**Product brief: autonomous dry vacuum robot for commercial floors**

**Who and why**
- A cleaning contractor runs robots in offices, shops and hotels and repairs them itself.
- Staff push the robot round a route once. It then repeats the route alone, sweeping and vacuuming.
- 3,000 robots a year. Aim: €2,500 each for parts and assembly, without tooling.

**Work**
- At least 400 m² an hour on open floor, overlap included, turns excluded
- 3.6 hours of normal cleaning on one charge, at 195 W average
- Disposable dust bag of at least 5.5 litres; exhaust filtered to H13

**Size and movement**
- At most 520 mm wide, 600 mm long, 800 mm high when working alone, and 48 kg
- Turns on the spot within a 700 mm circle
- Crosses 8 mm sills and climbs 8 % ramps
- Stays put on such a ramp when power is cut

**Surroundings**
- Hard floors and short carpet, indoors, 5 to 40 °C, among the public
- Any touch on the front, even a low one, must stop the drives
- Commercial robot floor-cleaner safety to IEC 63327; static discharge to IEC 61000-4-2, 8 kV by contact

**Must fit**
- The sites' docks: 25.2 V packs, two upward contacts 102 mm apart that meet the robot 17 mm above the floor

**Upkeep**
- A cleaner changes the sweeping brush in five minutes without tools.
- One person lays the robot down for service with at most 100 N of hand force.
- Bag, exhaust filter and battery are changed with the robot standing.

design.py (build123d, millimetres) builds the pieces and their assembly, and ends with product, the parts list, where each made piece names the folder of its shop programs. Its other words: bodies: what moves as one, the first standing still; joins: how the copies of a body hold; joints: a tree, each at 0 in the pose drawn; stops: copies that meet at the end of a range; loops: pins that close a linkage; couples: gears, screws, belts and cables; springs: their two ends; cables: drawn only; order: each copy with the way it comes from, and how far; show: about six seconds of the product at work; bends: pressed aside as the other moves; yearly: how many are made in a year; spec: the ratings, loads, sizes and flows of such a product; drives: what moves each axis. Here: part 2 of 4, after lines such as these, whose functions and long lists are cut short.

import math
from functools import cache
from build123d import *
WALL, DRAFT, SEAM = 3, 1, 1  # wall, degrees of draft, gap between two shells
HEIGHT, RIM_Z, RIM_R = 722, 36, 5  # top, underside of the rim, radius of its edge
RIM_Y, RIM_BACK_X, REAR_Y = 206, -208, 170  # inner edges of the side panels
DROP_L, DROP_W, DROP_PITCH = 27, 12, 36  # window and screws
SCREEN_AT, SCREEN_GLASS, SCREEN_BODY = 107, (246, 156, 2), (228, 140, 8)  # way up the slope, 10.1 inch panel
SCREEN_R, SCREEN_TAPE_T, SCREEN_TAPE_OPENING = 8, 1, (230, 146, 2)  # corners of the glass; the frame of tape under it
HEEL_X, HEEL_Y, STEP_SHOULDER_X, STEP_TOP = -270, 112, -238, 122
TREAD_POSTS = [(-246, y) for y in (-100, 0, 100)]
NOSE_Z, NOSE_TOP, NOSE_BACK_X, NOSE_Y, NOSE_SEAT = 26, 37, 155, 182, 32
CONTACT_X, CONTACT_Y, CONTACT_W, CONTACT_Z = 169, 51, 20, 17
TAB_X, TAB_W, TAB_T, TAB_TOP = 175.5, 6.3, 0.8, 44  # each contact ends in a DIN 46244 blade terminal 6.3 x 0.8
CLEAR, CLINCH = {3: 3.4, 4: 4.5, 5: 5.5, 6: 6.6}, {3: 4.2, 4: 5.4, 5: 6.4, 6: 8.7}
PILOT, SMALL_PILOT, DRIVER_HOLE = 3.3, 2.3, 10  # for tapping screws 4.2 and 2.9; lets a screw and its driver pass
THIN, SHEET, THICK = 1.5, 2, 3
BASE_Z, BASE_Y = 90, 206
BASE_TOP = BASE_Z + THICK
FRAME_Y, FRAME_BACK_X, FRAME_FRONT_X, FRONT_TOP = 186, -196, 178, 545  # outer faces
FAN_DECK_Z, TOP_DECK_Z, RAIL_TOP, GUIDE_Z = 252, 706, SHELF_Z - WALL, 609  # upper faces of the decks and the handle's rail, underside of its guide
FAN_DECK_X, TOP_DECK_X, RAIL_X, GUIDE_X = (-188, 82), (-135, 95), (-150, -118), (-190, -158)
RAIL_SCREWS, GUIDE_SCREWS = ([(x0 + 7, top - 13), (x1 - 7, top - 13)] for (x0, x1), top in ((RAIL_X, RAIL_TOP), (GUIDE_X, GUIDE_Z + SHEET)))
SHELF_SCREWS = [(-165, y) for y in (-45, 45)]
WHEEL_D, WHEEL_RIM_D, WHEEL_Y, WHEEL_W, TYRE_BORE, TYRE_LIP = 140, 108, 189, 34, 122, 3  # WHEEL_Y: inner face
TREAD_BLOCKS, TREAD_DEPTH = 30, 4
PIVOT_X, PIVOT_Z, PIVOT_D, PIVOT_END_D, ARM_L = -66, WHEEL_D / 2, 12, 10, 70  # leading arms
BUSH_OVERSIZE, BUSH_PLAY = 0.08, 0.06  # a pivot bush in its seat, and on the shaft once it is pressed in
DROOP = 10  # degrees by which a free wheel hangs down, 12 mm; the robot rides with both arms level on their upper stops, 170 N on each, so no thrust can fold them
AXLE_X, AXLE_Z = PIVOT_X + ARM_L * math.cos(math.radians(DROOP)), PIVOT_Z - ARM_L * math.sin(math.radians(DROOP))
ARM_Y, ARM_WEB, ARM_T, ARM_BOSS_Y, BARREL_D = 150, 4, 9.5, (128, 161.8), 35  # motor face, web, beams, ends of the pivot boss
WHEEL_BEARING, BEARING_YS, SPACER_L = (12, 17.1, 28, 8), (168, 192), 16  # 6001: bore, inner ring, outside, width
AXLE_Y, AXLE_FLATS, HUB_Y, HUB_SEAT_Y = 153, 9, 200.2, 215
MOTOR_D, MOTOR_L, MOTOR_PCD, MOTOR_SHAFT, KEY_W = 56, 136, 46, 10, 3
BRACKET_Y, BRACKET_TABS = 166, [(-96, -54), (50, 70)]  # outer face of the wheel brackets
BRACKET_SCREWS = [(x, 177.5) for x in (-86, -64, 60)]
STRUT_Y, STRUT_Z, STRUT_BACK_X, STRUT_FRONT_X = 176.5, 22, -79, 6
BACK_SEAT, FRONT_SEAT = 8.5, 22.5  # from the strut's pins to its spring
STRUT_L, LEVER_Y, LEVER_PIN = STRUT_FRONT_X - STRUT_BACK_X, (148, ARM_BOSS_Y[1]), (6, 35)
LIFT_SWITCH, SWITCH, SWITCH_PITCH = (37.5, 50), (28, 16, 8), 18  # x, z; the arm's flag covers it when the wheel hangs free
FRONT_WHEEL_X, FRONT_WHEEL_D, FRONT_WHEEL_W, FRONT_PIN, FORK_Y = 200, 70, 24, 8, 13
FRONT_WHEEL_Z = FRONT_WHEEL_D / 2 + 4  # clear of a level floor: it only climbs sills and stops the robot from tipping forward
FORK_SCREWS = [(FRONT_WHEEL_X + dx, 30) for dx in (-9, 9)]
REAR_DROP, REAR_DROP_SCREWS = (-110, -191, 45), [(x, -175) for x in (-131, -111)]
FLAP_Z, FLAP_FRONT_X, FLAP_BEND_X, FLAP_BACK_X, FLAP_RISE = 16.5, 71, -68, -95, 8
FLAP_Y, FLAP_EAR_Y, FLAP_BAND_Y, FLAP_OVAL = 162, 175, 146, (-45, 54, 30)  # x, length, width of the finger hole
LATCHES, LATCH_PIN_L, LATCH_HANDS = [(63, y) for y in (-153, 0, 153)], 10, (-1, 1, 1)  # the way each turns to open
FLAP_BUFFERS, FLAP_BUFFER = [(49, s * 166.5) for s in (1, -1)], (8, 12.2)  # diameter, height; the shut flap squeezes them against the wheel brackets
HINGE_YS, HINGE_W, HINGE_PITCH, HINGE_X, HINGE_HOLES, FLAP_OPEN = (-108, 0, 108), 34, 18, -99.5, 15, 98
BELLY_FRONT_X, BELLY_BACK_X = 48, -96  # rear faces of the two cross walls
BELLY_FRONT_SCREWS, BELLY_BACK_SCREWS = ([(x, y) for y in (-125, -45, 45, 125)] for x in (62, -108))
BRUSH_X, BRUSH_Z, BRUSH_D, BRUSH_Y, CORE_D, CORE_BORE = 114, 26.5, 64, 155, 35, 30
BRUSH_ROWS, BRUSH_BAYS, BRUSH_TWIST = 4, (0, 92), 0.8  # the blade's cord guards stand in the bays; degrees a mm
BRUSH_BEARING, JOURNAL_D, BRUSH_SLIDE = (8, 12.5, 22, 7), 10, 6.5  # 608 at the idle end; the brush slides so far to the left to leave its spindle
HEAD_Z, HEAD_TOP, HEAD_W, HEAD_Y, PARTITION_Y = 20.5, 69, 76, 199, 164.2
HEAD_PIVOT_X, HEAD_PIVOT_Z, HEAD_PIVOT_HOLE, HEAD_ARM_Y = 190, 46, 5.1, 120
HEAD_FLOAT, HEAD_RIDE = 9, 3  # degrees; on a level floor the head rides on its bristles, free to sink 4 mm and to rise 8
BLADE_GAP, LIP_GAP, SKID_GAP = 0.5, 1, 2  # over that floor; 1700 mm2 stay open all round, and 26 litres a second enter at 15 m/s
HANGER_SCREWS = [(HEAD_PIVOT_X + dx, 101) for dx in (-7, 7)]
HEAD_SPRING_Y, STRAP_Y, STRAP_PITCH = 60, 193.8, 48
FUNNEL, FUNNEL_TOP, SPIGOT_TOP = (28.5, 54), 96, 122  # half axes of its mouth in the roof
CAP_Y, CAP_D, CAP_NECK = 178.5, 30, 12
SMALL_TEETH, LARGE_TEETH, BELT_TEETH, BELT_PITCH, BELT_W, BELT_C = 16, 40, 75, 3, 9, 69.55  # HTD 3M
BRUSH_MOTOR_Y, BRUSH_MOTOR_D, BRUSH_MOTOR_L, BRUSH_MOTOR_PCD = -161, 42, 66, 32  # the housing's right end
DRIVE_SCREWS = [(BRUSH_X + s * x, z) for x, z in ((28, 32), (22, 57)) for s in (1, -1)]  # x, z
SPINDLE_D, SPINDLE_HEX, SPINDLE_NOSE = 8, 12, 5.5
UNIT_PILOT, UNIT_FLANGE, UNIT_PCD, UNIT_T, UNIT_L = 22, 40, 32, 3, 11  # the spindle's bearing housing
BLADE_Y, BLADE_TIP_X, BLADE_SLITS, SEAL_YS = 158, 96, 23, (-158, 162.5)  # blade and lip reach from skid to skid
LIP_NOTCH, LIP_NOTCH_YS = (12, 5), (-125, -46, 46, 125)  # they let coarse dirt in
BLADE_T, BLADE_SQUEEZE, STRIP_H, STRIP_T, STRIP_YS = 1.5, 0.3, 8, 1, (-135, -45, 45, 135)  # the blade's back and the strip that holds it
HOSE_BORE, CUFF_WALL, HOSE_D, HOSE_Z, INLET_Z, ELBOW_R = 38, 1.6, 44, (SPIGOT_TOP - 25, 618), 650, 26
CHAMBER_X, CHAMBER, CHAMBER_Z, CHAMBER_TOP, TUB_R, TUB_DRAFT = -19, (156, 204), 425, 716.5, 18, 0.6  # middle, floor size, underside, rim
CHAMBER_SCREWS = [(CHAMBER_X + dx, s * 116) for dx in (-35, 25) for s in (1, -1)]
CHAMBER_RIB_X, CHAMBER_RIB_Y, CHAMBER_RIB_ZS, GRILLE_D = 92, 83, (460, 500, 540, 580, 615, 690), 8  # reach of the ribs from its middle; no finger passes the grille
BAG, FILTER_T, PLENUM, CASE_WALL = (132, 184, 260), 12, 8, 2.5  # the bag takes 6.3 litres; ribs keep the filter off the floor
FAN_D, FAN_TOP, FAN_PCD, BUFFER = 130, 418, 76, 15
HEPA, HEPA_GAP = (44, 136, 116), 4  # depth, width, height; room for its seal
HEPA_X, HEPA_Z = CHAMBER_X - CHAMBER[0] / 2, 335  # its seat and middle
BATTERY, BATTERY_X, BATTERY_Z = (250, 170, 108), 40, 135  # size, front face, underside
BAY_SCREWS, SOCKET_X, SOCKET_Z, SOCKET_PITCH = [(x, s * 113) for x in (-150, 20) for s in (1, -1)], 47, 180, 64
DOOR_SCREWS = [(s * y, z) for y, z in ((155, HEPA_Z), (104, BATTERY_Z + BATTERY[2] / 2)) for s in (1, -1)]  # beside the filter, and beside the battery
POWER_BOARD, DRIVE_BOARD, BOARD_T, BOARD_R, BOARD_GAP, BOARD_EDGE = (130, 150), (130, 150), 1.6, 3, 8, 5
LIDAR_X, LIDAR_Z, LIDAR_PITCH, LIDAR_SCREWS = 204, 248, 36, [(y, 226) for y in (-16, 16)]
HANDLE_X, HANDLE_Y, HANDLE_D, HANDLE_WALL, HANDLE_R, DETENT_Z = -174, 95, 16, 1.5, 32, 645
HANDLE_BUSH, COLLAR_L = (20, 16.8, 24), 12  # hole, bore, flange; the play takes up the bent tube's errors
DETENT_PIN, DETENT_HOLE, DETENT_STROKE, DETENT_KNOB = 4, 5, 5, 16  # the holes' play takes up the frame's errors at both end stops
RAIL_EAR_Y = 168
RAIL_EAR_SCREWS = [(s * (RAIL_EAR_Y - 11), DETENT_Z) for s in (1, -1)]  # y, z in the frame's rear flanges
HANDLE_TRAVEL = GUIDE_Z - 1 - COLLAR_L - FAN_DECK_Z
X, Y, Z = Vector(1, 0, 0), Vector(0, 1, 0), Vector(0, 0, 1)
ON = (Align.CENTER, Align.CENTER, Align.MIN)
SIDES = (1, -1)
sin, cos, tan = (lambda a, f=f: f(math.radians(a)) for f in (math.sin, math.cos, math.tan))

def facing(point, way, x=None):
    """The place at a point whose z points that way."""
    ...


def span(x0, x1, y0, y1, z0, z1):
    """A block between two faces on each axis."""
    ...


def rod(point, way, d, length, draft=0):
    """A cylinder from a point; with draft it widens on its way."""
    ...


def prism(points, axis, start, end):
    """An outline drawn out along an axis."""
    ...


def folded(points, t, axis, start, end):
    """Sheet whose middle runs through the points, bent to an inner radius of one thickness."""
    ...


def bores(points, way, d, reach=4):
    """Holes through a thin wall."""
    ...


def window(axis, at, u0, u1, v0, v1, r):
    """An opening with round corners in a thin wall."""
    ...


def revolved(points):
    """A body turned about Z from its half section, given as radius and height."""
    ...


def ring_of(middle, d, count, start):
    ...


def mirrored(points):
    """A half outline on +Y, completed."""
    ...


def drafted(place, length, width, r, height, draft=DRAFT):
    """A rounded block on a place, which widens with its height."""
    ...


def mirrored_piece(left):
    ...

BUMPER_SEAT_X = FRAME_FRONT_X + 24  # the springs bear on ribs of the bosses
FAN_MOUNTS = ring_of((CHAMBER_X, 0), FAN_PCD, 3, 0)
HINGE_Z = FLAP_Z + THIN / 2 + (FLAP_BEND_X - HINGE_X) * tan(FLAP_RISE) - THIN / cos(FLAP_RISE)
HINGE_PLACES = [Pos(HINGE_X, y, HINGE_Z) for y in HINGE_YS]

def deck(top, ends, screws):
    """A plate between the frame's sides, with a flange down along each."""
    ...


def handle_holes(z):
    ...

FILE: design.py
def make_handle_rail():
    """The handle's upper bearing; its rear lip carries the locking pin, and two ears lead the pin's load into the frame."""
    x, z, low = FRAME_BACK_X + 1.5 * SHEET, RAIL_TOP - SHEET / 2, DETENT_Z - 12
    with BuildPart() as rail:
        add(deck(RAIL_TOP, RAIL_X, RAIL_SCREWS))
        add(folded([(x, low), (x, z), (RAIL_X[0] + 5, z)], SHEET, "Y", -HANDLE_Y - 16, HANDLE_Y + 16))
        add(prism([(s * RAIL_EAR_Y, edge, 4) for s, edge in ((1, low), (1, z - 10), (-1, z - 10), (-1, low))], "X", x - SHEET / 2, x + SHEET / 2))
        add(handle_holes(z) + bores([(px, y, z) for px, y in SHELF_SCREWS], Z, CLINCH[4]) + bores([(x, HANDLE_Y, DETENT_Z)], X, CLINCH[6]), mode=Mode.SUBTRACT)
        add(bores([(x, *at) for at in RAIL_EAR_SCREWS], X, CLINCH[4]), mode=Mode.SUBTRACT)
    return rail.part


def make_handle_guide():
    """The handle's lower bearing and upper stop; its front lip takes the pull."""
    x, z = GUIDE_X[1] + 2.5 * SHEET, GUIDE_Z + SHEET / 2
    with BuildPart() as guide:
        add(deck(GUIDE_Z + SHEET, GUIDE_X, GUIDE_SCREWS))
        add(folded([(x - 10, z), (x, z), (x, z - 23)], SHEET, "Y", 8 - FRAME_Y, FRAME_Y - 8))
        add(handle_holes(z), mode=Mode.SUBTRACT)
    return guide.part


def make_battery_bay():
    y, low, high, front = BATTERY[1] / 2 + SHEET, BATTERY_Z - SHEET / 2, FAN_DECK_Z - 1.5 * SHEET, SOCKET_X - SHEET / 2
    back, (_, middle) = FRAME_BACK_X + SHEET / 2, DOOR_SCREWS[2]
    with BuildPart() as bay:
        add(folded([(-y - 35, high), (-y, high), (-y, low), (y, low), (y, high), (y + 35, high)], SHEET, "X", FAN_DECK_X[0], BATTERY_X - 2))
        add(folded([(front - 20, low), (front, low), (front, SOCKET_Z + 20)], SHEET, "Y", -80, 80))
        add([folded([(back + 12, s * y), (back, s * y), (back, s * (y + 30))], SHEET, "Z", middle - 20, middle + 20) for s in SIDES])  # the door is screwed to these
        add([window("X", front, -24, 24, SOCKET_Z - 9, SOCKET_Z + 9, 2), window("Z", low, -150, 0, -50, 50, 15)], mode=Mode.SUBTRACT)
        add(bores([(x, py, high) for x, py in BAY_SCREWS], Z, CLINCH[4]), mode=Mode.SUBTRACT)
        add(bores([(front, s * SOCKET_PITCH / 2, SOCKET_Z) for s in SIDES] + [(back, *at) for at in DOOR_SCREWS[2:]], X, CLINCH[4]), mode=Mode.SUBTRACT)
    return bay.part


def make_belly_front():
    x, low, high = BELLY_FRONT_X + SHEET / 2, FLAP_Z + THIN + SHEET / 2, BASE_Z - SHEET / 2
    with BuildPart() as wall:
        add(folded([(FLAP_FRONT_X, high), (x, high), (x, low), (FLAP_FRONT_X, low)], SHEET, "Y", -FLAP_Y, FLAP_Y))
        add(bores([(px, y, high) for px, y in BELLY_FRONT_SCREWS], Z, CLINCH[4]), mode=Mode.SUBTRACT)
        with BuildSketch(Plane.XY.offset(low)):  # the latches' cross pins pass here
            with Locations(*[(x, y - hand * (LATCH_PIN_L / 2 - 2.3)) for (x, y), hand in zip(LATCHES, LATCH_HANDS)]):
                SlotOverall(LATCH_PIN_L + 1.6, 5.6, rotation=90)
        extrude(amount=SHEET, both=True, mode=Mode.SUBTRACT)
    return wall.part


def make_belly_back():
    x, high = BELLY_BACK_X + SHEET / 2, BASE_Z - SHEET / 2
    with BuildPart() as wall:
        add(folded([(x - 20, high), (x, high), (x, HINGE_Z + 4)], SHEET, "Y", -FLAP_Y, FLAP_Y))
        add(bores([(px, y, high) for px, y in BELLY_BACK_SCREWS], Z, CLEAR[4]), mode=Mode.SUBTRACT)
        add(bores([(x, y + s * HINGE_PITCH / 2, HINGE_Z + HINGE_HOLES) for y in HINGE_YS for s in SIDES], X, CLINCH[3]), mode=Mode.SUBTRACT)
    return wall.part


FLAP_SCREW_PLACES = [at * Rot(0, FLAP_RISE, 0) * Pos(HINGE_HOLES, s * HINGE_PITCH / 2, -THIN / 2) * Rot(180, 0, 0) for at in HINGE_PLACES for s in SIDES]


def make_flap():
    z, (oval_x, oval_l, oval_w) = FLAP_Z + THIN / 2, FLAP_OVAL
    with BuildPart() as flap:
        add(prism(mirrored([(FLAP_BEND_X + 5, FLAP_BAND_Y), (-49, FLAP_BAND_Y, 3), (-49, FLAP_Y, 4), (34, FLAP_Y, 6), (44, FLAP_EAR_Y, 6), (FLAP_FRONT_X, FLAP_EAR_Y, 4)]), "Z", FLAP_Z, FLAP_Z + THIN))
        add(folded([(FLAP_BEND_X + 10, z), (FLAP_BEND_X, z), (FLAP_BACK_X, z + (FLAP_BEND_X - FLAP_BACK_X) * tan(FLAP_RISE))], THIN, "Y", -FLAP_BAND_Y, FLAP_BAND_Y))
        with BuildSketch(Plane.XY.offset(FLAP_Z)):
            with Locations((oval_x, 0)):
                SlotOverall(oval_l, oval_w, rotation=90)
            with Locations(*LATCHES):
                Circle(2.65)
            with Locations(*FLAP_BUFFERS):
                Circle(CLEAR[3] / 2)
        extrude(amount=THIN, mode=Mode.SUBTRACT)
        with Locations(*FLAP_SCREW_PLACES):
            Cylinder(CLINCH[3] / 2, 8, mode=Mode.SUBTRACT)
    return flap.part


def make_tread_plate():
    with BuildPart() as tread:
        add(prism(mirrored([(HEEL_X + 1, HEEL_Y - 0.5, 11), (STEP_SHOULDER_X + 0.5, REAR_Y - 2, 11), (RIM_BACK_X - 2, REAR_Y - 2, 2)]), "Z", STEP_TOP, STEP_TOP + SHEET))
        add(bores([(x, y, STEP_TOP) for x, y in TREAD_POSTS], Z, CLEAR[4]), mode=Mode.SUBTRACT)
    return tread.part


def hanging_angle(width, foot, low, screws, hole):
    """An angle under the base plate: its leg's outer face is y = 0, and it is round about the pin at height low."""
    high = BASE_Z - THICK / 2
    with BuildPart() as angle:
        add(folded([(foot, high), (THICK / 2, high), (THICK / 2, low - 10)], THICK, "X", -width / 2, width / 2))
        add(prism([(-width / 2, 100), (-width / 2, 70), (-10, low - 10, 9), (10, low - 10, 9), (width / 2, 70), (width / 2, 100)], "Y", -1, 50), mode=Mode.INTERSECT)
        add(bores([(x, y, high) for x, y in screws], Z, CLEAR[5]) + bores([(0, 0, low)], Y, hole), mode=Mode.SUBTRACT)
    return angle.part


HANGER_Y = HEAD_ARM_Y - 2.5


def make_wheel_fork():
    return hanging_angle(34, 25, FRONT_WHEEL_Z, [(x - FRONT_WHEEL_X, y - FORK_Y) for x, y in FORK_SCREWS], FRONT_PIN + 0.2)


def make_head_hanger():
    return hanging_angle(28, 25, HEAD_PIVOT_Z, [(x - HEAD_PIVOT_X, HANGER_Y - y) for x, y in HANGER_SCREWS], 4.2)


def make_dock_contact():
    """A dock contact in one piece with its terminal, so its screw carries no current; its origin is the floor of its pocket."""
    t, x, low = TAB_T, TAB_X - CONTACT_X, CONTACT_Z + TAB_T / 2 - NOSE_SEAT
    with BuildPart() as contact:
        add(folded([(x - 2.5, -t / 2), (-x, -t / 2), (-x, low), (-13, low)], t, "Y", -CONTACT_W / 2, CONTACT_W / 2))
        add(folded([(0, -t / 2), (x, -t / 2), (x, TAB_TOP - NOSE_SEAT)], t, "Y", -TAB_W / 2, TAB_W / 2))
        add(bores([(0, 0, 0)], Z, CLEAR[3]), mode=Mode.SUBTRACT)
    return contact.part


def make_lidar_bracket():
    x, z = FRAME_FRONT_X + SHEET / 2, LIDAR_Z - SHEET / 2
    with BuildPart() as bracket:
        add(folded([(x, z - 32), (x, z), (LIDAR_X + 22, z)], SHEET, "Y", -28, 28))
        add(bores([(x, y, pz) for y, pz in LIDAR_SCREWS], X, CLEAR[4]) + bores([(LIDAR_X, s * LIDAR_PITCH / 2, z) for s in SIDES], Z, CLEAR[3]), mode=Mode.SUBTRACT)
    return bracket.part


def make_drop_bracket():
    x, y, z = REAR_DROP
    web, low, high = y - 12.25, z + THIN / 2, BASE_Z - THIN / 2
    with BuildPart() as bracket:
        add(folded([(y + 11, low), (web, low), (web, high), (y + 23, high)], THIN, "X", x - 28, x + 28))
        add(span(x + 7, x + 30, -210, -160, BASE_Z - 2 * THIN, BASE_TOP), mode=Mode.SUBTRACT)
        add(window("Z", low, x - DROP_L / 2, x + DROP_L / 2, y - DROP_W / 2, y + DROP_W / 2, 0.8), mode=Mode.SUBTRACT)
        add(bores([(x + s * DROP_PITCH / 2, y, low) for s in SIDES], Z, CLEAR[3]) + bores([(px, py, high) for px, py in REAR_DROP_SCREWS], Z, CLEAR[3]), mode=Mode.SUBTRACT)
    return bracket.part


def board(size):
    with BuildPart() as plate:
        with BuildSketch():
            RectangleRounded(*size, BOARD_R)
            with GridLocations(size[0] - 2 * BOARD_EDGE, size[1] - 2 * BOARD_EDGE, 2, 2):
                Circle(1.6, mode=Mode.SUBTRACT)
        extrude(amount=BOARD_T)
    return plate.part


def make_power_board():
    return board(POWER_BOARD)


def make_drive_board():
    return board(DRIVE_BOARD)


def make_handle():
    """A stainless tube that is pulled up to push the robot round its route"""
    top = HEIGHT - HANDLE_D / 2
    with BuildPart() as handle:
        with BuildLine(Plane.YZ.offset(HANDLE_X)):
            FilletPolyline((HANDLE_Y, FAN_DECK_Z), (HANDLE_Y, top), (-HANDLE_Y, top), (-HANDLE_Y, FAN_DECK_Z), radius=HANDLE_R)
        with BuildSketch(Plane((HANDLE_X, HANDLE_Y, FAN_DECK_Z))):
            Circle(HANDLE_D / 2)
            Circle(HANDLE_D / 2 - HANDLE_WALL, mode=Mode.SUBTRACT)
        sweep()
        add(bores([(HANDLE_X - HANDLE_D / 2, HANDLE_Y, z) for z in (DETENT_Z, DETENT_Z - HANDLE_TRAVEL)], X, DETENT_HOLE), mode=Mode.SUBTRACT)  # the pin locks it down and up
    return handle.part


# ======== Wheels and suspension
PIVOT, AXLE, LEVER = (PIVOT_X, PIVOT_Z), (AXLE_X, AXLE_Z), (STRUT_BACK_X, STRUT_Z)
MOTOR_SCREWS = ring_of(AXLE, MOTOR_PCD, 4, 45 - DROOP)
BARREL_END = BEARING_YS[1] + WHEEL_BEARING[3] + 2
BUSH_D, LEVER_HOLE = PIVOT_D + 2, LEVER_PIN[0] - 0.03


@cache
def make_wheel_bracket_left():
    y, top = BRACKET_Y - THICK / 2, BASE_Z - 2 * THICK
    reach, lean = math.dist(PIVOT, LEVER), math.degrees(math.atan2(STRUT_Z - PIVOT_Z, STRUT_BACK_X - PIVOT_X))
    play = math.degrees(0.3 / reach)
    with BuildPart() as bracket:
        add(prism([(-98, top), (-98, 11, 12), (18, 11, 10), (45, 30, 10), (BRACKET_TABS[1][1], 30, 6), (BRACKET_TABS[1][1], top),
                   (AXLE_X + 23, top, 3), (AXLE_X + 23, AXLE_Z - 20, 20), (AXLE_X - 22, AXLE_Z - 20, 20), (AXLE_X - 22, top, 3)], "Y", BRACKET_Y - THICK, BRACKET_Y))
        add([folded([(y, top - 5), (y, BASE_Z - THICK / 2), (FRAME_Y, BASE_Z - THICK / 2)], THICK, "X", *tab) for tab in BRACKET_TABS])
        with BuildSketch(Plane.XZ.offset(-y)):  # the ends of this slot stop the arm
            SlotArc(Edge.make_circle(reach, Plane((*PIVOT, 0)), lean + play, lean + DROOP - play), CLEAR[6])
        extrude(amount=THICK, both=True, mode=Mode.SUBTRACT)
        add(bores([(PIVOT_X, y, PIVOT_Z)], Y, PIVOT_END_D) + bores([(STRUT_FRONT_X, y, STRUT_Z)], Y, CLEAR[4]), mode=Mode.SUBTRACT)
        add(bores([(LIFT_SWITCH[0], y, LIFT_SWITCH[1] + s * SWITCH_PITCH / 2) for s in SIDES], Y, CLEAR[3]), mode=Mode.SUBTRACT)
        add(bores([(x, py, BASE_Z) for x, py in BRACKET_SCREWS], Z, CLEAR[5]), mode=Mode.SUBTRACT)
    return bracket.part


def make_wheel_bracket_right():
    return mirrored_piece(make_wheel_bracket_left())


def limb(a, ra, b, rb, height, draft):
    """A drafted link between two circles, standing on the arm's motor face."""
    turn = math.degrees(math.atan2(b[1] - a[1], b[0] - a[0]))

    def section(y, less):
        lean = math.degrees(math.acos((ra - rb) / math.dist(a, b)))
        on = lambda c, r, angle: (c[0] + (r - less) * cos(turn + angle), y, c[1] + (r - less) * sin(turn + angle))
        return Wire([Edge.make_three_point_arc(on(a, ra, lean), on(a, ra, 180), on(a, ra, -lean)), Edge.make_line(on(a, ra, -lean), on(b, rb, -lean)),
                     Edge.make_three_point_arc(on(b, rb, -lean), on(b, rb, 0), on(b, rb, lean)), Edge.make_line(on(b, rb, lean), on(a, ra, lean))])

    return Solid.make_loft([section(ARM_Y, 0), section(ARM_Y + height, height * tan(draft))], ruled=True)


@cache
def arm_body():
    """The left arm without its holes; the die parts at the motor face."""
    with BuildPart() as arm:
        add([limb(PIVOT, 12.5, AXLE, 17, ARM_WEB, 3), limb(PIVOT, 12, LEVER, 8, ARM_WEB, 3), rod((AXLE_X, ARM_Y, AXLE_Z), Y, MOTOR_D + 4, ARM_WEB, -3)])
        add([limb(PIVOT, 12, AXLE, 12.3, ARM_T, 2), limb(PIVOT, 10.8, LEVER, 5.8, ARM_T - 1, 2)])  # the wheel and the strut lie outboard and twist these beams
        add(limb(AXLE, 9, LIFT_SWITCH, 5.5, ARM_WEB, 3))  # flag
        add(rod((AXLE_X, BARREL_END, AXLE_Z), -Y, BARREL_D, BARREL_END - ARM_Y, 0.8))
        for (x, z), d, ends in ((PIVOT, 20, ARM_BOSS_Y), (LEVER, 13, LEVER_Y)):
            add([rod((x, ends[0], z), Y, d, ARM_Y - ends[0], 1.5), rod((x, ends[1], z), -Y, d, ends[1] - ARM_Y, 1.5)])
    return arm.part


@cache
def make_arm_left():
    seat = WHEEL_BEARING[2]
    with BuildPart() as arm:
        add(arm_body())
        add([rod((AXLE_X, ARM_Y, AXLE_Z), Y, seat, BARREL_END - 2 - ARM_Y), rod((AXLE_X, ARM_Y, AXLE_Z), Y, seat - 4, 60)], mode=Mode.SUBTRACT)
        add([rod((PIVOT_X, ARM_BOSS_Y[0], PIVOT_Z), Y, BUSH_D, 40), rod((STRUT_BACK_X, LEVER_Y[0], STRUT_Z), Y, LEVER_HOLE, 20)], mode=Mode.SUBTRACT)
        add([rod((x, ARM_Y, z), Y, CLEAR[4], ARM_WEB) for x, z in MOTOR_SCREWS], mode=Mode.SUBTRACT)
        chamfer([e for e in arm.edges().filter_by(GeomType.CIRCLE) if abs(e.radius - seat / 2) < 0.01 and e.center().Y < ARM_Y + 1], 0.5)
    return arm.part


def make_arm_right():
    return mirrored_piece(make_arm_left())


PIVOT_HALF = [(PIVOT_D / 2, BRACKET_Y - THICK), (PIVOT_END_D / 2 - 0.03, BRACKET_Y - THICK), (PIVOT_END_D / 2 - 0.03, BRACKET_Y + 0.5), (PIVOT_END_D / 2 - 0.53, BRACKET_Y + 1)]
PIVOT_PROFILE = [(r, -z) for r, z in PIVOT_HALF[::-1]] + PIVOT_HALF


def make_pivot_shaft():
    """The brackets slip on up to its shoulders, and the base plate squares their feet."""
    with BuildPart() as shaft:
        add(revolved([(0, -BRACKET_Y - 1), *PIVOT_PROFILE, (0, BRACKET_Y + 1)]))
    return shaft.part


AXLE_L, AXLE_COLLAR = HUB_SEAT_Y - 0.1 - AXLE_Y, BEARING_YS[0] - AXLE_Y  # the washer nips the hub, then seats on the steel
AXLE_PROFILE = [(8, 0), (8.5, 0.5), (8.5, AXLE_COLLAR), (WHEEL_BEARING[0] / 2, AXLE_COLLAR), (WHEEL_BEARING[0] / 2, AXLE_L - 0.5), (WHEEL_BEARING[0] / 2 - 0.5, AXLE_L)]
AXLE_SOCKET, KEYWAY_L, KEYWAY_TO, AXLE_THREAD = 13.5, 11, MOTOR_SHAFT / 2 + 1.4, 13


def make_axle():
    """The gear motor's keyed shaft goes into its collar; two flats drive the hub."""
    with BuildPart() as axle:
        add(revolved([(0, 0), *AXLE_PROFILE, (0, AXLE_L)]))
        Cylinder(MOTOR_SHAFT / 2, AXLE_SOCKET, align=ON, mode=Mode.SUBTRACT)
        add(span(0, KEYWAY_TO, -KEY_W / 2, KEY_W / 2, 0, KEYWAY_L), mode=Mode.SUBTRACT)
        add([span(s * AXLE_FLATS / 2, s * 10, -10, 10, HUB_Y - AXLE_Y, AXLE_L) for s in SIDES], mode=Mode.SUBTRACT)
        add([rod((0, 0, AXLE_L), -Z, 6, AXLE_THREAD), rod((0, 0, AXLE_L), -Z, 5, AXLE_THREAD + 3)], mode=Mode.SUBTRACT)
    return axle.part


SPACER_D, SPACER_BORE = WHEEL_BEARING[2] - 0.1, WHEEL_BEARING[2] - 4


def make_bearing_spacer():
    """Two of these and the motor's pilot hold the outer rings against the barrel's shoulder."""
    with BuildPart() as spacer:
        with BuildSketch():
            Circle(SPACER_D / 2)
            Circle(SPACER_BORE / 2, mode=Mode.SUBTRACT)
        extrude(amount=SPACER_L)
    return spacer.part


SLEEVE_D, SLEEVE_BORE = 16, WHEEL_BEARING[0] + 0.1


def make_bearing_sleeve():
    """The second bearing is pressed on up to it, so no force goes through the balls."""
    return tube(SLEEVE_D, SLEEVE_BORE, SPACER_L)


HUB_W, HUB_SEAT, HUB_NOSE = WHEEL_W - TYRE_LIP, HUB_SEAT_Y - WHEEL_Y, HUB_Y - WHEEL_Y
HUB_OUTSIDE = [(TYRE_BORE / 2, 0), (TYRE_BORE / 2 - 0.4, HUB_W), (WHEEL_RIM_D / 2 - 6, HUB_W), (WHEEL_RIM_D / 2 - 12, HUB_W - 3), (15, HUB_SEAT + 0.5), (14.6, HUB_W - 1), (12, HUB_W - 1), (12, HUB_SEAT)]
HUB_INSIDE = [(0, HUB_NOSE), (8.3, HUB_NOSE), (8.6, HUB_SEAT - 3), (WHEEL_RIM_D / 2 - 11, HUB_W - 6), (WHEEL_RIM_D / 2 - 5, HUB_W - 3), (TYRE_BORE / 2 - 3.3, HUB_W - 3), (TYRE_BORE / 2 - 2.7, 0)]


def hub_bore():
    return rod((0, 0, HUB_NOSE), Z, WHEEL_BEARING[0] + 0.05, HUB_SEAT - HUB_NOSE) & span(-AXLE_FLATS / 2 - 0.03, AXLE_FLATS / 2 + 0.03, -10, 10, 0, 40)


def make_hub():
    with BuildPart() as hub:
        add(revolved([*HUB_OUTSIDE, (0, HUB_SEAT), *HUB_INSIDE]))
        rib = drafted(Pos(33.5, 0, HUB_NOSE + 4), 52, 1.7, 0, 20, 0.5) & revolved([(1, 0), (TYRE_BORE / 2 - 1.5, 0), (TYRE_BORE / 2 - 1.5, HUB_W - 1), (WHEEL_RIM_D / 2 - 5, HUB_W - 1), (WHEEL_RIM_D / 2 - 11, HUB_W - 4), (1, HUB_SEAT - 2)])
        with PolarLocations(0, 8, 22.5):
            add(rib)
        add(hub_bore(), mode=Mode.SUBTRACT)
    return hub.part


def tread_grooves():
    """Two staggered rows, each open to its own side."""
    r, half = WHEEL_D / 2, WHEEL_W / 2
    rows = [prism([(-2, half - s * 3), (1, half - s * 3), (5.5, half + s * (half + 1)), (-2.3, half + s * (half + 1))], "X", r - TREAD_DEPTH, r + 2) for s in SIDES]
    return [[Rot(0, 0, 360 * (k + shift) / TREAD_BLOCKS) * row for k in range(TREAD_BLOCKS)] for row, shift in zip(rows, (0, 0.5))]


def make_tyre():
    r, bore = WHEEL_D / 2, TYRE_BORE / 2
    with BuildPart() as tyre:
        add(revolved([(bore, 0), (r - 0.6, 0, 4), (r, WHEEL_W / 2), (r - 0.6, WHEEL_W, 6), (WHEEL_RIM_D / 2, WHEEL_W, 1), (WHEEL_RIM_D / 2, HUB_W), (bore - 0.4, HUB_W)]))
        add(sum(tread_grooves(), []), mode=Mode.SUBTRACT)
    return tyre.part


STRUT_PIN, STRUT_ROD, ROD_PLAY, STRUT_BORE_Z, ROD_SEAT = 6.03, 5, 0.03, 6, 10
STRUT_TUBE_PROFILE = [(6.5, -7), (7.5, -6), (7.5, BACK_SEAT - 3), (8.5, BACK_SEAT - 3), (8.5, BACK_SEAT), (5, BACK_SEAT), (5, 40.5), (4.5, 41)]
STRUT_EYE_PROFILE = [(4.5, -6), (5.5, -5), (5.5, FRONT_SEAT - 4), (8.5, FRONT_SEAT - 4), (8.5, FRONT_SEAT), (5, FRONT_SEAT), (5, 25.5), (4.5, 26)]
POST_L = 16.2
STRUT_POST_PROFILE = [(6, 0), (6, 4.8), (2.99, 4.8), (2.99, POST_L - 0.3), (2.7, POST_L)]


def strut_end(profile, bore, floor):
    """A spring seat with an eye at the origin and a bore for the guide rod."""
    with BuildPart() as end:
        add(revolved([(0, profile[0][1]), *profile, (bore / 2, profile[-1][1]), (bore / 2, floor), (0, floor)]))
        add(bores([(0, 0, 0)], X, STRUT_PIN, 10), mode=Mode.SUBTRACT)
    return end.part


def make_strut_tube():
    return strut_end(STRUT_TUBE_PROFILE, STRUT_ROD + ROD_PLAY, STRUT_BORE_Z)


def make_strut_eye():
    return strut_end(STRUT_EYE_PROFILE, STRUT_ROD - 0.03, ROD_SEAT)


def make_strut_post():
    """The strut's eye swings on it."""
    with BuildPart() as post:
        add(revolved([(2.1, 0), *STRUT_POST_PROFILE, (2.1, POST_L)]))
    return post.part


STRUT_SPRING = {"wire": 2.2, "outer": 15, "active_coils": 11, "free_length": 64, "fitted_length": STRUT_L - BACK_SEAT - FRONT_SEAT}  # with its own weight each wheel presses 156 N as its arm leaves the upper stop, 93 N at the lower
BUMPER_SPRING = {"wire": 0.9, "outer": 15, "active_coils": 5, "free_length": 32, "fitted_length": BUMPER_SEAT_X - FRAME_FRONT_X}  # the four hold 15 N; any pin that moves 1.2 mm breaks its beam
HEAD_SPRING = {"wire": 0.8, "outer": 13, "active_coils": 5, "free_length": 26, "fitted_length": BASE_Z - HEAD_TOP}


def tube(d, bore, length):
    with BuildPart() as part:
        with BuildSketch():
            Circle(d / 2)
            Circle(bore / 2, mode=Mode.SUBTRACT)
        extrude(amount=length)
    return part.part


def coil(spring):
    return tube(spring["outer"], spring["outer"] - 2 * spring["wire"], spring["fitted_length"])


def make_strut_spring():
    return coil(STRUT_SPRING)


def make_bumper_spring():
    return coil(BUMPER_SPRING)


def make_head_spring():
    return coil(HEAD_SPRING)


FORK_W = 2 * (FORK_Y + THICK)
CLIP_Z = FORK_W + 0.3
FRONT_PIN_PROFILE = [(5.5, -2), (6, -1.5), (6, 0), (FRONT_PIN / 2 - 0.02, 0), (FRONT_PIN / 2 - 0.02, FORK_W + 3), (FRONT_PIN / 2 - 0.52, FORK_W + 3.5)]


def make_front_pin():
    with BuildPart() as pin:
        add(revolved([(0, -2), *FRONT_PIN_PROFILE, (0, FORK_W + 3.5)]))
        with Locations((0, 0, CLIP_Z)):  # groove for a DIN 6799 clip 6
            add(tube(10, 6, 0.8), mode=Mode.SUBTRACT)
    return pin.part


# ======== Brush head
HEAD_BACK_X, HEAD_FRONT_X = BRUSH_X - HEAD_W / 2, BRUSH_X + HEAD_W / 2
STRAP_SCREWS = [(BRUSH_X + s * STRAP_PITCH / 2, STRAP_Y) for s in SIDES]
STRIP_X, STRIP_Z = HEAD_BACK_X - BLADE_T + BLADE_SQUEEZE, HEAD_Z + STRIP_H / 2 + 0.5
BRUSH, BRUSH_MOTOR_Z, STOP_TOP = (BRUSH_X, BRUSH_Z), BRUSH_Z + BELT_C, 75.5

PLATE_Y = BRUSH_MOTOR_Y - SHEET  # outer face of the motor bracket
PULLEY_Y = PLATE_Y - UNIT_L / 2  # inner flanges of both pulleys


def floor_z(x):
    """A level floor, as the head meets it at work."""
    return HEAD_PIVOT_Z - (HEAD_PIVOT_Z + (HEAD_PIVOT_X - x) * sin(HEAD_RIDE)) / cos(HEAD_RIDE)


SKID = [(HEAD_BACK_X, HEAD_Z), *[(x, floor_z(x) + SKID_GAP) for x in (BLADE_TIP_X - 2, BRUSH_X + 20)], (HEAD_FRONT_X - 0.5, 9), (HEAD_FRONT_X, HEAD_Z)]
SKID_Z, SKID_T = SKID[1][1] - 1, 2


def head_body(d):
    with BuildPart() as body:
        add(drafted(Pos(BRUSH_X, 0, HEAD_Z - d), HEAD_W - 2 * d, 2 * (HEAD_Y - d), 0, HEAD_TOP - HEAD_Z, -DRAFT))
        fillet(body.edges().group_by(Axis.Z)[-1], 5 - d)
        split(bisect_by=Plane.XZ.offset(-BRUSH_MOTOR_Y), keep=Keep.BOTTOM)
    return body.solid()


def drive_wall_y(z):
    """The inner face of the right end wall; its outer face is flat for the motor bracket."""
    return BRUSH_MOTOR_Y + SKID_T + (z - SKID_Z) * tan(0.55)


def head_walls():
    """They close the ends of the brush chamber."""
    right = prism([(BRUSH_MOTOR_Y, SKID_Z), (drive_wall_y(SKID_Z), SKID_Z), (drive_wall_y(HEAD_TOP), HEAD_TOP), (BRUSH_MOTOR_Y, HEAD_TOP)], "X", BRUSH_X - 45, BRUSH_X + 45)
    left = drafted(Pos(BRUSH_X, PARTITION_Y, SKID_Z), 90, SKID_T - 0.2, 0, HEAD_TOP - SKID_Z, 0.5)
    return [right, left.cut(journal_slot(PARTITION_Y - 3, PARTITION_Y + 3, JOURNAL_D + 2))]


def drive_wall_holes():
    return [rod((x, BRUSH_MOTOR_Y - 1, z), Y, d, 5) for (x, z), d in [(BRUSH, UNIT_FLANGE), *[(p, CLEAR[4]) for p in DRIVE_SCREWS]]]


def funnel(d):
    """From a wide mouth in the roof to the hose's spigot."""
    neck = HOSE_BORE - 0.5 - 2 * d
    with BuildPart() as body:
        with BuildSketch(Plane((BRUSH_X, 0, HEAD_TOP - WALL - 1), Y, Z)):
            Ellipse(FUNNEL[1] - 1.5 * d, FUNNEL[0] - 1.2 * d)
        with BuildSketch(Plane((BRUSH_X, 0, FUNNEL_TOP), Y, Z)):
            Circle(neck / 2 + (SPIGOT_TOP - FUNNEL_TOP) * tan(0.5))
        with BuildSketch(Plane((BRUSH_X, 0, SPIGOT_TOP), Y, Z)):
            Circle(neck / 2)
        loft(ruled=True)
    return body.solid()


def head_arm_blades():
    return [drafted(Pos(175, s * HEAD_ARM_Y, HEAD_Z), 80, 4.2, 0, 50, -0.5) for s in SIDES]


def head_arms():
    """They rest on the nose cover's rear wall when the head is down."""
    side = prism([(HEAD_FRONT_X - 2, HEAD_Z), (HEAD_FRONT_X + 1.7, HEAD_Z), (HEAD_FRONT_X + 2, NOSE_TOP), (HEAD_PIVOT_X + 9, NOSE_TOP), (HEAD_PIVOT_X + 8.5, HEAD_PIVOT_Z + 9, 8), (HEAD_FRONT_X - 2.5, HEAD_TOP - 6)], "Y", -200, 200)
    return [side & blade for blade in head_arm_blades()]


def journal_slot(y0, y1, d):
    return prism([(BRUSH_X - d / 2 - 0.5, -10), (BRUSH_X + d / 2 + 0.5, -10), (BRUSH_X + d / 2, BRUSH_Z), (BRUSH_X - d / 2, BRUSH_Z)], "Y", y0, y1).fuse(rod((BRUSH_X, min(y0, y1), BRUSH_Z), Y, d, abs(y1 - y0)))


def head_room():
    """The inside of the housing: the brush chamber, and left of it the idle bearing's bay."""
    with BuildPart() as room:
        add(head_body(WALL))
        add(head_walls(), mode=Mode.SUBTRACT)
        add([drafted(Pos(HEAD_BACK_X + WALL, y, HEAD_Z), 3.6, 5.4, 0, 50, 0.5) for y in STRIP_YS], mode=Mode.SUBTRACT)  # ribs for the blade's screws
        add([rod((x, y, HEAD_Z), Z, 7.4, 50, 0.5) for x, y in STRAP_SCREWS], mode=Mode.SUBTRACT)
        add(funnel(2.25))
        add([rod((BRUSH_X, s * HEAD_SPRING_Y, STOP_TOP - 2.5), -Z, 5, 12, DRAFT) for s in SIDES])
        add(journal_slot(HEAD_Y - 6, HEAD_Y + 0.5, CAP_NECK + 0.1))
    return room.part


def head_pivot_holes():
    return bores([(HEAD_PIVOT_X, s * HEAD_ARM_Y, HEAD_PIVOT_Z) for s in SIDES], Y, HEAD_PIVOT_HOLE)


def insert_holes():
    return [rod((x, y, HEAD_Z), Z, 4.05, 44, -0.5) for x, y in STRAP_SCREWS]


def head_moulding():
    with BuildPart() as housing:
        add([head_body(0), *head_arms(), funnel(0)])
        add([wall & prism(SKID, "Y", -200, 200) for wall in head_walls()])  # ramped skids; they take over if the bristles bend or wear
        add([rod((BRUSH_X, s * HEAD_SPRING_Y, STOP_TOP), -Z, 10, 8, DRAFT) for s in SIDES])  # spring guides, which also end the float
        add([span(STRIP_X, HEAD_BACK_X + 1, y - 3, y + 3, HEAD_Z, HEAD_Z + STRIP_H + 1) for y in STRIP_YS])  # pads that limit the blade's squeeze
        add(head_room(), mode=Mode.SUBTRACT)
        add(drive_wall_holes() + insert_holes(), mode=Mode.SUBTRACT)
    return housing.part


def make_head_housing():
    with BuildPart() as housing:
        add(head_moulding())
        add(head_pivot_holes() + bores([(HEAD_BACK_X + 2, y, STRIP_Z) for y in STRIP_YS], X, SMALL_PILOT), mode=Mode.SUBTRACT)
    return housing.part


BLADE_ROOT, BLADE_TIP, BEAD_Z = (HEAD_BACK_X + 1.5, HEAD_Z - 2.5), (BLADE_TIP_X, floor_z(BLADE_TIP_X) + BLADE_GAP), STRIP_Z + STRIP_H / 2 + 0.1


def blade_slits():
    pitch = 2 * BLADE_Y / (BLADE_SLITS + 1)
    ys = [(k + 1) * pitch - BLADE_Y for k in range(BLADE_SLITS)]
    return [span(BLADE_ROOT[0] + 8, BRUSH_X, y - 0.6, y + 0.6, -10, HEAD_Z) for y in ys if all(abs(abs(y) - bay) > 3 for bay in BRUSH_BAYS)]


def make_blade():
    """The slit lip behind the brush; a strip squeezes its back against the housing, and its bead lies on that strip."""
    (x, z), (tip_x, tip_z), back = BLADE_ROOT, BLADE_TIP, HEAD_BACK_X
    with BuildPart() as blade:
        add(prism([(back - BLADE_T, BEAD_Z), (back - BLADE_T, z), (x, z), (tip_x - 1.5, tip_z), (tip_x, tip_z), (tip_x, tip_z + 1), (back + WALL + 1.7, z + 0.5), (back + WALL, HEAD_Z),
                   (back, HEAD_Z), (back, BEAD_Z + 2), (back - BLADE_T - 1.5, BEAD_Z + 2), (back - BLADE_T - 1.5, BEAD_Z)], "Y", *SEAL_YS))
        add(blade_slits() + [span(back - 4, back + 1, y - 3.3, y + 3.3, HEAD_Z, BEAD_Z + 3) for y in STRIP_YS], mode=Mode.SUBTRACT)
        for y in sorted({s * bay for bay in BRUSH_BAYS for s in SIDES}):  # cord guards
            add(prism([(tip_x - 6, tip_z + 7.5), (tip_x - 1, tip_z), (tip_x + 12, tip_z), (tip_x + 12, tip_z + 2), (tip_x - 2, tip_z + 7.5)], "Y", y - 1.25, y + 1.25))
    return blade.part


LIP_ROOT_Z = HEAD_Z - 2


def make_lip():
    """It closes the nozzle in front of the brush and folds back over sills; its channel is glued over the housing's rim"""
    front, rear, top, tip = HEAD_FRONT_X, HEAD_FRONT_X - WALL - 0.1, HEAD_Z + 5.5, floor_z(HEAD_FRONT_X) + LIP_GAP
    width, height = LIP_NOTCH
    with BuildPart() as lip:
        add(prism([(rear - 1.6, LIP_ROOT_Z), (rear + 0.3, LIP_ROOT_Z), (rear + 0.9, tip), (front - 0.9, tip), (front - 0.3, LIP_ROOT_Z), (front + 1.6, LIP_ROOT_Z), (front + 1.5, top), (front + 0.1, top),
                   (front, HEAD_Z), (rear, HEAD_Z), (rear - 0.1, top), (rear - 1.5, top)], "Y", *SEAL_YS))
        add([prism([(y - width / 2 - 1, tip - 1), (y + width / 2 + 1, tip - 1), (y + width / 2 - 1, tip + height), (y - width / 2 + 1, tip + height)], "X", rear, front) for y in LIP_NOTCH_YS], mode=Mode.SUBTRACT)
        add([span(front - 1, front + 2, s * HEAD_ARM_Y - 2.5, s * HEAD_ARM_Y + 2.5, HEAD_Z, top) for s in SIDES], mode=Mode.SUBTRACT)
    return lip.part


def make_blade_strip():
    with BuildPart() as strip:
        with BuildSketch():
            RectangleRounded(2 * BLADE_Y, STRIP_H, 2)
            with Locations(*[(y, 0) for y in STRIP_YS]):
                Circle(CLEAR[3] / 2, mode=Mode.SUBTRACT)
        extrude(amount=STRIP_T)
    return strip.part


CORE_Y, PLUG_L, BRUSH_HUB_L = BRUSH_Y - 2, 15, CAP_Y + BRUSH_BEARING[3] - BRUSH_Y + 2
PLUG_PROFILE = [(CORE_BORE / 2 - 0.95, -PLUG_L), (CORE_BORE / 2 + 0.05, 1 - PLUG_L), (CORE_BORE / 2 + 0.05, 0), (CORE_D / 2 - 0.5, 0), (CORE_D / 2 - 0.5, 2)]
BRUSH_HUB_PROFILE = [*PLUG_PROFILE, (JOURNAL_D / 2, 2), (JOURNAL_D / 2, CAP_Y - CORE_Y), (BRUSH_BEARING[0] / 2, CAP_Y - CORE_Y), (BRUSH_BEARING[0] / 2, BRUSH_HUB_L - 0.5), (BRUSH_BEARING[0] / 2 - 0.5, BRUSH_HUB_L)]


def make_brush_core():
    return tube(CORE_D, CORE_BORE, 2 * CORE_Y)


def make_brush_hub():
    """Its knurled plug is pressed into the core."""
    with BuildPart() as hub:
        add(revolved([(0, -PLUG_L), *BRUSH_HUB_PROFILE, (0, BRUSH_HUB_L)]))
    return hub.part


SOCKET_HEX, SOCKET_BORE, SOCKET_MOUTH = SPINDLE_HEX + 0.1, SPINDLE_HEX, 14.4


def make_brush_socket():
    """The brush's driven end: the same plug, with a hexagon that slips over the spindle's nose"""
    with BuildPart() as socket:
        add(revolved([(SOCKET_BORE / 2, -PLUG_L), *PLUG_PROFILE, (SOCKET_MOUTH / 2, 2), (SOCKET_BORE / 2, 2 - (SOCKET_MOUTH - SOCKET_BORE) / 2)]))
        add(hexagon(SOCKET_HEX, -PLUG_L, 2), mode=Mode.SUBTRACT)
    return socket.part


SPINDLE_Y, SPINDLE_L = PULLEY_Y + UNIT_L, 32  # its shoulder, and its length from there
SPINDLE_COLLAR = -BRUSH_Y - 0.2 - SPINDLE_Y
SPINDLE_TIP = -SPINDLE_COLLAR - SPINDLE_NOSE
SPINDLE_PROFILE = [(5.5, SPINDLE_TIP), (7.5, SPINDLE_TIP + 2), (7.5, 0), (SPINDLE_D / 2, 0), (SPINDLE_D / 2, SPINDLE_L - 0.5), (SPINDLE_D / 2 - 0.5, SPINDLE_L)]


def make_spindle():
    """It stays in the head with pulley and belt when the brush comes out"""
    with BuildPart() as spindle:
        add(revolved([(0, SPINDLE_TIP), *SPINDLE_PROFILE, (0, SPINDLE_L)]))
        add(rod((0, 0, SPINDLE_TIP), Z, 20, SPINDLE_NOSE).cut(hexagon(SPINDLE_HEX, SPINDLE_TIP, 0)), mode=Mode.SUBTRACT)
    return spindle.part


GUARD_L, GUARD_BORE = 11, JOURNAL_D - 0.03
GUARD_PROFILE = [(17, 0), (17, 3), (7.5, GUARD_L - 2), (7.5, GUARD_L)]


def make_hair_guard():
    """A cone that leads threads away from the idle bearing."""
    with BuildPart() as guard:
        add(revolved([(GUARD_BORE / 2, 0), *GUARD_PROFILE, (GUARD_BORE / 2, GUARD_L)]))
    return guard.part


CAP_SHOULDER, CAP_L, CAP_RELIEF, CAP_FLOOR, CAP_SEAT = HEAD_Y - WALL - 0.5 - BRUSH_SLIDE - CAP_Y, HEAD_Y - CAP_Y, 16, BRUSH_BEARING[3] + 1, BRUSH_BEARING[2] - 0.01
CAP_PROFILE = [(CAP_D / 2 - 0.5, 0), (CAP_D / 2, 0.5), (CAP_D / 2, CAP_SHOULDER), (CAP_NECK / 2, CAP_SHOULDER), (CAP_NECK / 2, CAP_L - 0.5), (CAP_NECK / 2 - 0.5, CAP_L)]


def make_bearing_cap():
    r, deep = CAP_SEAT / 2, BRUSH_BEARING[3]
    with BuildPart() as cap:
        add(revolved([*CAP_PROFILE, (0, CAP_L), (0, CAP_FLOOR), (CAP_RELIEF / 2, CAP_FLOOR), (CAP_RELIEF / 2, deep), (r, deep), (r, 0.4), (r + 0.4, 0)]))
    return cap.part


def make_strap():
    """It holds the bearing cap's neck up, and its edge keeps the brush on the spindle; two thumb screws free it."""
    with BuildPart() as strap:
        with BuildSketch():
            RectangleRounded(STRAP_PITCH + 10, 9, 3)
            with GridLocations(STRAP_PITCH, 0, 2, 1):
                Circle(CLEAR[3] / 2, mode=Mode.SUBTRACT)
        extrude(amount=THIN)
    return strap.part


BRUSH_MOTOR_SCREWS, UNIT_SCREWS = ring_of((BRUSH_X, BRUSH_MOTOR_Z), BRUSH_MOTOR_PCD, 4, 0), ring_of(BRUSH, UNIT_PCD, 3, 90)


def make_motor_bracket():
    """One steel plate carries motor and spindle, so no plastic takes the belt's pull"""
    y, side = PLATE_Y + SHEET / 2, [(12, BRUSH_Z - 23, 10), (35, BRUSH_Z - 2, 6), (35, HEAD_TOP - 3, 6), (22, BRUSH_MOTOR_Z + 24, 12)]
    drilled = lambda points, d: bores([(x, y, z) for x, z in points], Y, d)
    with BuildPart() as bracket:
        add(prism([(BRUSH_X + s * x, z, r) for s in SIDES for x, z, r in side[::s]], "Y", PLATE_Y, BRUSH_MOTOR_Y))
        add(drilled(DRIVE_SCREWS, CLEAR[4]) + drilled(UNIT_SCREWS, CLINCH[3]) + drilled([BRUSH], UNIT_PILOT), mode=Mode.SUBTRACT)
        with BuildSketch(Plane.XZ.offset(-y)):  # the motor slides up to tighten the belt
            with Locations(*BRUSH_MOTOR_SCREWS):
                SlotCenterToCenter(2, CLEAR[3], rotation=90)
            with Locations((BRUSH_X, BRUSH_MOTOR_Z)):
                SlotCenterToCenter(2, 19, rotation=90)
        extrude(amount=SHEET, both=True, mode=Mode.SUBTRACT)
    return bracket.part


# ======== Air path: head, hose, bag, motor filter, fan, HEPA filter, rear door
def chamber_body(d):
    return drafted(Pos(CHAMBER_X, 0, CHAMBER_Z + d), CHAMBER[0] - 2 * d, CHAMBER[1] - 2 * d, TUB_R - d, CHAMBER_TOP - CHAMBER_Z, TUB_DRAFT)


INLET_X = CHAMBER_X + CHAMBER[0] / 2 + (INLET_Z + HOSE_D - CHAMBER_Z) * tan(TUB_DRAFT)


def chamber_inlet():
    return rod((INLET_X - 6, 0, INLET_Z), X, HOSE_D + 0.1, 40)


def chamber_grille():
    middle = (CHAMBER_X, 0)
    return [rod((x, y, CHAMBER_Z - 1), Z, GRILLE_D, WALL + 2) for x, y in [middle, *ring_of(middle, 23, 6, 0), *ring_of(middle, 44, 12, 15)]]


def chamber_ribs():
    """They keep the long walls flat under 0.1 bar; the rear wall has one more, opposite the inlet."""
    spots = [(s, z) for s in SIDES for z in CHAMBER_RIB_ZS] + [(-1, INLET_Z)]
    return [drafted(facing((CHAMBER_X + s * CHAMBER_RIB_X, 0, z), -X * s, Y), 2 * CHAMBER_RIB_Y, 1.5, 0, 20, 0.6) for s, z in spots]


def chamber_ears(z0, z1):
    """The chamber hangs in the top deck by these."""
    return prism(mirrored([(CHAMBER_X - 50, CHAMBER[1] / 2 + 22, 5), (CHAMBER_X + 40, CHAMBER[1] / 2 + 22, 5)]), "Z", z0, z1)


def make_bag_chamber():
    with BuildPart() as chamber:
        add(chamber_body(0))
        add([chamber_ears(TOP_DECK_Z, TOP_DECK_Z + WALL), *chamber_ribs()])
        add([chamber_body(WALL), chamber_inlet(), *chamber_grille()], mode=Mode.SUBTRACT)
        for start, first in ((9, 30), (29, 0)):  # the whole filter breathes between these ribs
            add([drafted(Pos(CHAMBER_X, 0, CHAMBER_Z + WALL - 0.5) * Rot(0, 0, first + 60 * k) * Pos((start + 72) / 2, 0), 72 - start, 1.7, 0, PLENUM + 0.5, -DRAFT) for k in range(6)])
        add(bores([(x, y, TOP_DECK_Z) for x, y in CHAMBER_SCREWS], Z, CLEAR[4]), mode=Mode.SUBTRACT)
    return chamber.part


def case_body(d):
    less = 2 * (FAN_TOP - FAN_DECK_Z) * tan(TUB_DRAFT) + 2 * d
    return drafted(Pos(CHAMBER_X, 0, FAN_DECK_Z + d), CHAMBER[0] - less, CHAMBER[1] - less, TUB_R - less / 2, FAN_TOP - FAN_DECK_Z, TUB_DRAFT)


HEPA_PLACE = facing((HEPA_X, 0, HEPA_Z), -X, Y)


def hepa_seat():
    """The frame's inside, and the window behind it."""
    return [drafted(HEPA_PLACE, HEPA[1] + 0.4, HEPA[2] + 0.4, 3.2, 30), drafted(HEPA_PLACE * Pos(0, 0, -6), HEPA[1] - 14, HEPA[2] - 14, 3, 7)]


FAN_LEAD, LEAD_HOLE = (-60, FAN_TOP - 12), 9  # y, z of the grommet that seals the fan's cable
FAN_LEAD_X = CHAMBER_X + CHAMBER[0] / 2 - (FAN_TOP - FAN_LEAD[1]) * tan(TUB_DRAFT)


def case_moulding():
    with BuildPart() as case:
        add(case_body(0))
        add(drafted(HEPA_PLACE * Pos(0, 0, -2.5), HEPA[1] + 6, HEPA[2] + 6, 6, 14, -DRAFT))
        add([case_body(CASE_WALL), *hepa_seat()], mode=Mode.SUBTRACT)
        add(bores([(x, y, FAN_DECK_Z) for x, y in FAN_MOUNTS], Z, CLEAR[4]), mode=Mode.SUBTRACT)
    return case.part


def make_fan_case():
    with BuildPart() as case:
        add(case_moulding())
        add(bores([(FAN_LEAD_X, *FAN_LEAD)], X, LEAD_HOLE), mode=Mode.SUBTRACT)
    return case.part


FAN_SEAL_T, LID_SEAL_T, FILTER_SEAL_T = 10, 4, 6
FILTER_SEAL = (FILTER_SEAL_T, HEPA[1], HEPA[2], 3, (HEPA[1] - 14, HEPA[2] - 14, 3))
FAN_SEAL = (FAN_SEAL_T, CHAMBER[0] + 6, CHAMBER[1] + 6, TUB_R + 3, (56, 56, 24))  # thickness, length, width, corner radius, opening
LID_SEAL = (LID_SEAL_T, CHAMBER[0] + 11, CHAMBER[1] + 11, TUB_R + 5, (CHAMBER[0] - 2, CHAMBER[1] - 6, TUB_R - 3))
MOTOR_FILTER = (FILTER_T, CHAMBER[0] - 2 * WALL, CHAMBER[1] - 2 * WALL, TUB_R - WALL)
SCREEN_TAPE = (SCREEN_TAPE_T, *SCREEN_GLASS[:2], SCREEN_R, SCREEN_TAPE_OPENING)


def foam_sheet(t, length, width, r, opening=None):
    with BuildPart() as foam:
        with BuildSketch():
            RectangleRounded(length, width, r)
            if opening:
                RectangleRounded(*opening, mode=Mode.SUBTRACT)
        extrude(amount=t)
    return foam.part


def make_fan_seal():
    """Squeezed to 7 between the chamber's floor and both the fan and its case."""
    return foam_sheet(*FAN_SEAL)


def make_lid_seal():
    """Squeezed to 2.5 on the chamber's rim."""
    return foam_sheet(*LID_SEAL)


def make_filter_seal():
    """Squeezed to 4 between the HEPA filter and its seat."""
    return foam_sheet(*FILTER_SEAL)


def make_motor_filter():
    return foam_sheet(*MOTOR_FILTER)


def make_screen_tape():
    """Double-sided acrylic foam tape. It holds the cover glass, and gives as the hood grows with heat"""
    return foam_sheet(*SCREEN_TAPE)


# ======== Standard parts; a screw's origin is under its head
BUTTON_HEADS = {3: (5.7, 1.65, 2), 4: (7.6, 2.2, 2.5), 5: (9.5, 2.75, 3), 6: (10.5, 3.3, 4)}  # ISO 7380: across, high, key
PAN_HEADS = {2.9: (5.5, 2.4), 4.2: (8, 3.5)}
NUTS = {3: (5.5, 2.4), 4: (7, 3.2)}  # ISO 4032
CLINCH_NUTS = {3: (6.3, 1.5), 4: (7.9, 2), 5: (8.7, 2), 6: (11, 4)}  # across, high
SHOULDER_SCREWS = {5: (9, 4, 4, 8), 6: (10, 4.5, 5, 9.5)}  # ISO 7379: head across and high, thread, its length


def hexagon(across, z0, z1):
    return prism(ring_of((0, 0), across / cos(30), 6, 0), "Z", z0, z1)


def screw(head, d, length, key, point=0.12):
    """A head's half section on a plain shank."""
    top = head[-1][1]
    with BuildPart() as part:
        add(revolved([(0, -length), (d / 2 - d * point, -length), (d / 2, -length + d * point * (1 + 8 * (point > 0.2) * point)), (d / 2, head[0][1]), *head[head[0][0] == d / 2:], (0, top)]))
        add(hexagon(key, top - 0.6 * key, top), mode=Mode.SUBTRACT)
    return part.part


@cache
def button_screw(d, length):
    across, high, key = BUTTON_HEADS[d]
    return screw([(across / 2, 0), (across / 2, 0.2 * high), (0.4 * across, 0.65 * high), (0.65 * key, high)], d, length, key)


@cache
def tapping_screw(d, length):
    across, high = PAN_HEADS[d]
    return screw([(across / 2, 0), (across / 2, 0.55 * high), (0.33 * across, high)], d, length, 0.6 * d, 0.3)


@cache
def cap_screw(d, length):
    return screw([(0.875 * d, 0), (0.875 * d, 0.9 * d), (0.78 * d, d)], d, length, 0.75 * d)


@cache
def set_screw(d, length):
    return screw([(d / 2, -0.1), (d / 2 - 0.1, 0)], d, length, d / 2)


@cache
def shoulder_screw(d, length):
    across, high, thread, threaded = SHOULDER_SCREWS[d]
    return screw([(d / 2 - 0.01, -length), (d / 2 - 0.01, 0), (across / 2, 0), (across / 2, high - 0.4), (across / 2 - 0.4, high)], thread, length + threaded, d / 2)


@cache
def coin_screw(d, length):
    """Its slotted head stands at the mouth of its well."""
    return unit([stepped((d, -length, 0), (2 * d, 0, 18), (4 * d, 18, 22))], [span(-10, 10, -1.1, 1.1, 20, 23)])


@cache
def thumb_screw(d, length):
    """DIN 464, drawn without its knurl"""
    return stepped((d, -length, 0), (2 * d, 0, 5), (4 * d, 5, 7.5))


@cache
def nut(d):
    with BuildPart() as part:
        add(hexagon(NUTS[d][0], 0, NUTS[d][1]))
        Hole(d / 2)
    return part.part


@cache
def lock_nut(d):
    """ISO 10511"""
    across, high = NUTS[d]
    return unit([hexagon(across, 0, high), rod((0, 0, high), Z, across - 0.4, 1.8, -15)], [rod((0, 0, 0), Z, d, 6)])


@cache
def clinch_nut(d):
    across, high = CLINCH_NUTS[d]
    return stepped((CLINCH[d], -0.9, 0), (across, 0, high), bore=d)


@cache
def standoff(d, length):
    """Hexagonal, with a stud below z = 0 and a tapped hole at its top."""
    with BuildPart() as part:
        add([hexagon(NUTS[d][0], 0, length), rod((0, 0, 0), -Z, d, 6)])
        add(rod((0, 0, length), -Z, d, 6.5), mode=Mode.SUBTRACT)
    return part.part


@cache
def dowel(d, length):
    with BuildPart() as pin:
        Cylinder(d / 2, length, align=ON)
        chamfer(pin.edges().filter_by(GeomType.CIRCLE), d / 10)
    return pin.part


def stepped(*steps, bore=0):
    """Cylinders on one axis, each given as diameter, from, to."""
    with BuildPart() as part:
        add([rod((0, 0, z0), Z, d, z1 - z0) for d, z0, z1 in steps])
        if bore:
            Cylinder(bore / 2, 200, mode=Mode.SUBTRACT)
    return part.part


def flanged_bush(bore, length, flange):
    """At its free sizes; pressing it in closes the bore by the oversize."""
    return stepped((flange, 0, 1), (bore + 2 + BUSH_OVERSIZE, 1 - length, 0), bore=bore + BUSH_PLAY + BUSH_OVERSIZE)


def snap_bush(*sizes):
    """Its flange lies on the sheet, and two fingers catch behind it."""
    r, bore, flange = (d / 2 for d in sizes)
    body = revolved([(bore, 1), (flange, 1), (flange, 0), (r - 0.02, 0), (r - 0.02, -SHEET), (r + 0.4, -SHEET), (r - 0.25, -6), (bore, -6)])
    return unit([body], [span(-flange, flange, -0.6, 0.6, -7, -0.5)])


def inner_ring(bearing):
    return tube(bearing[1], bearing[0], bearing[3])


def outer_ring(bearing):
    return tube(bearing[2], bearing[1] + 0.2, bearing[3])


def set_collar(bore, d):
    """DIN 705; its set screw points along x."""
    with BuildPart() as collar:
        add(tube(d, bore + 0.02, COLLAR_L))
        add(rod((0, 0, COLLAR_L / 2), X, 6, d), mode=Mode.SUBTRACT)
    return collar.part


def grommet(hole, bore, t):
    r = hole / 2
    return unit([revolved([(bore / 2, 2), (r + 2, 2, 0.8), (r + 2, 0), (r, 0), (r, -t), (1.15 * r, -t), (r - 0.5, -t - 2), (bore / 2, -t - 2)])])


def e_clip():
    with BuildPart() as clip:
        add(tube(12, 6, 0.7))
        add(span(0, 7, -2.65, 2.65, 0, 1), mode=Mode.SUBTRACT)
    return clip.part


def magnet():
    return stepped((10, 0, 3))


# ======== Bought units
def tapped(part, points, way, d, depth):
    """Cuts a unit's tapped holes."""
    return part.cut(*[rod(p, way, d, depth) for p in points])


GEAR_MOTOR_HOLES = [(x, y, 0) for x, y in ring_of((0, 0), MOTOR_PCD, 4, 45)]
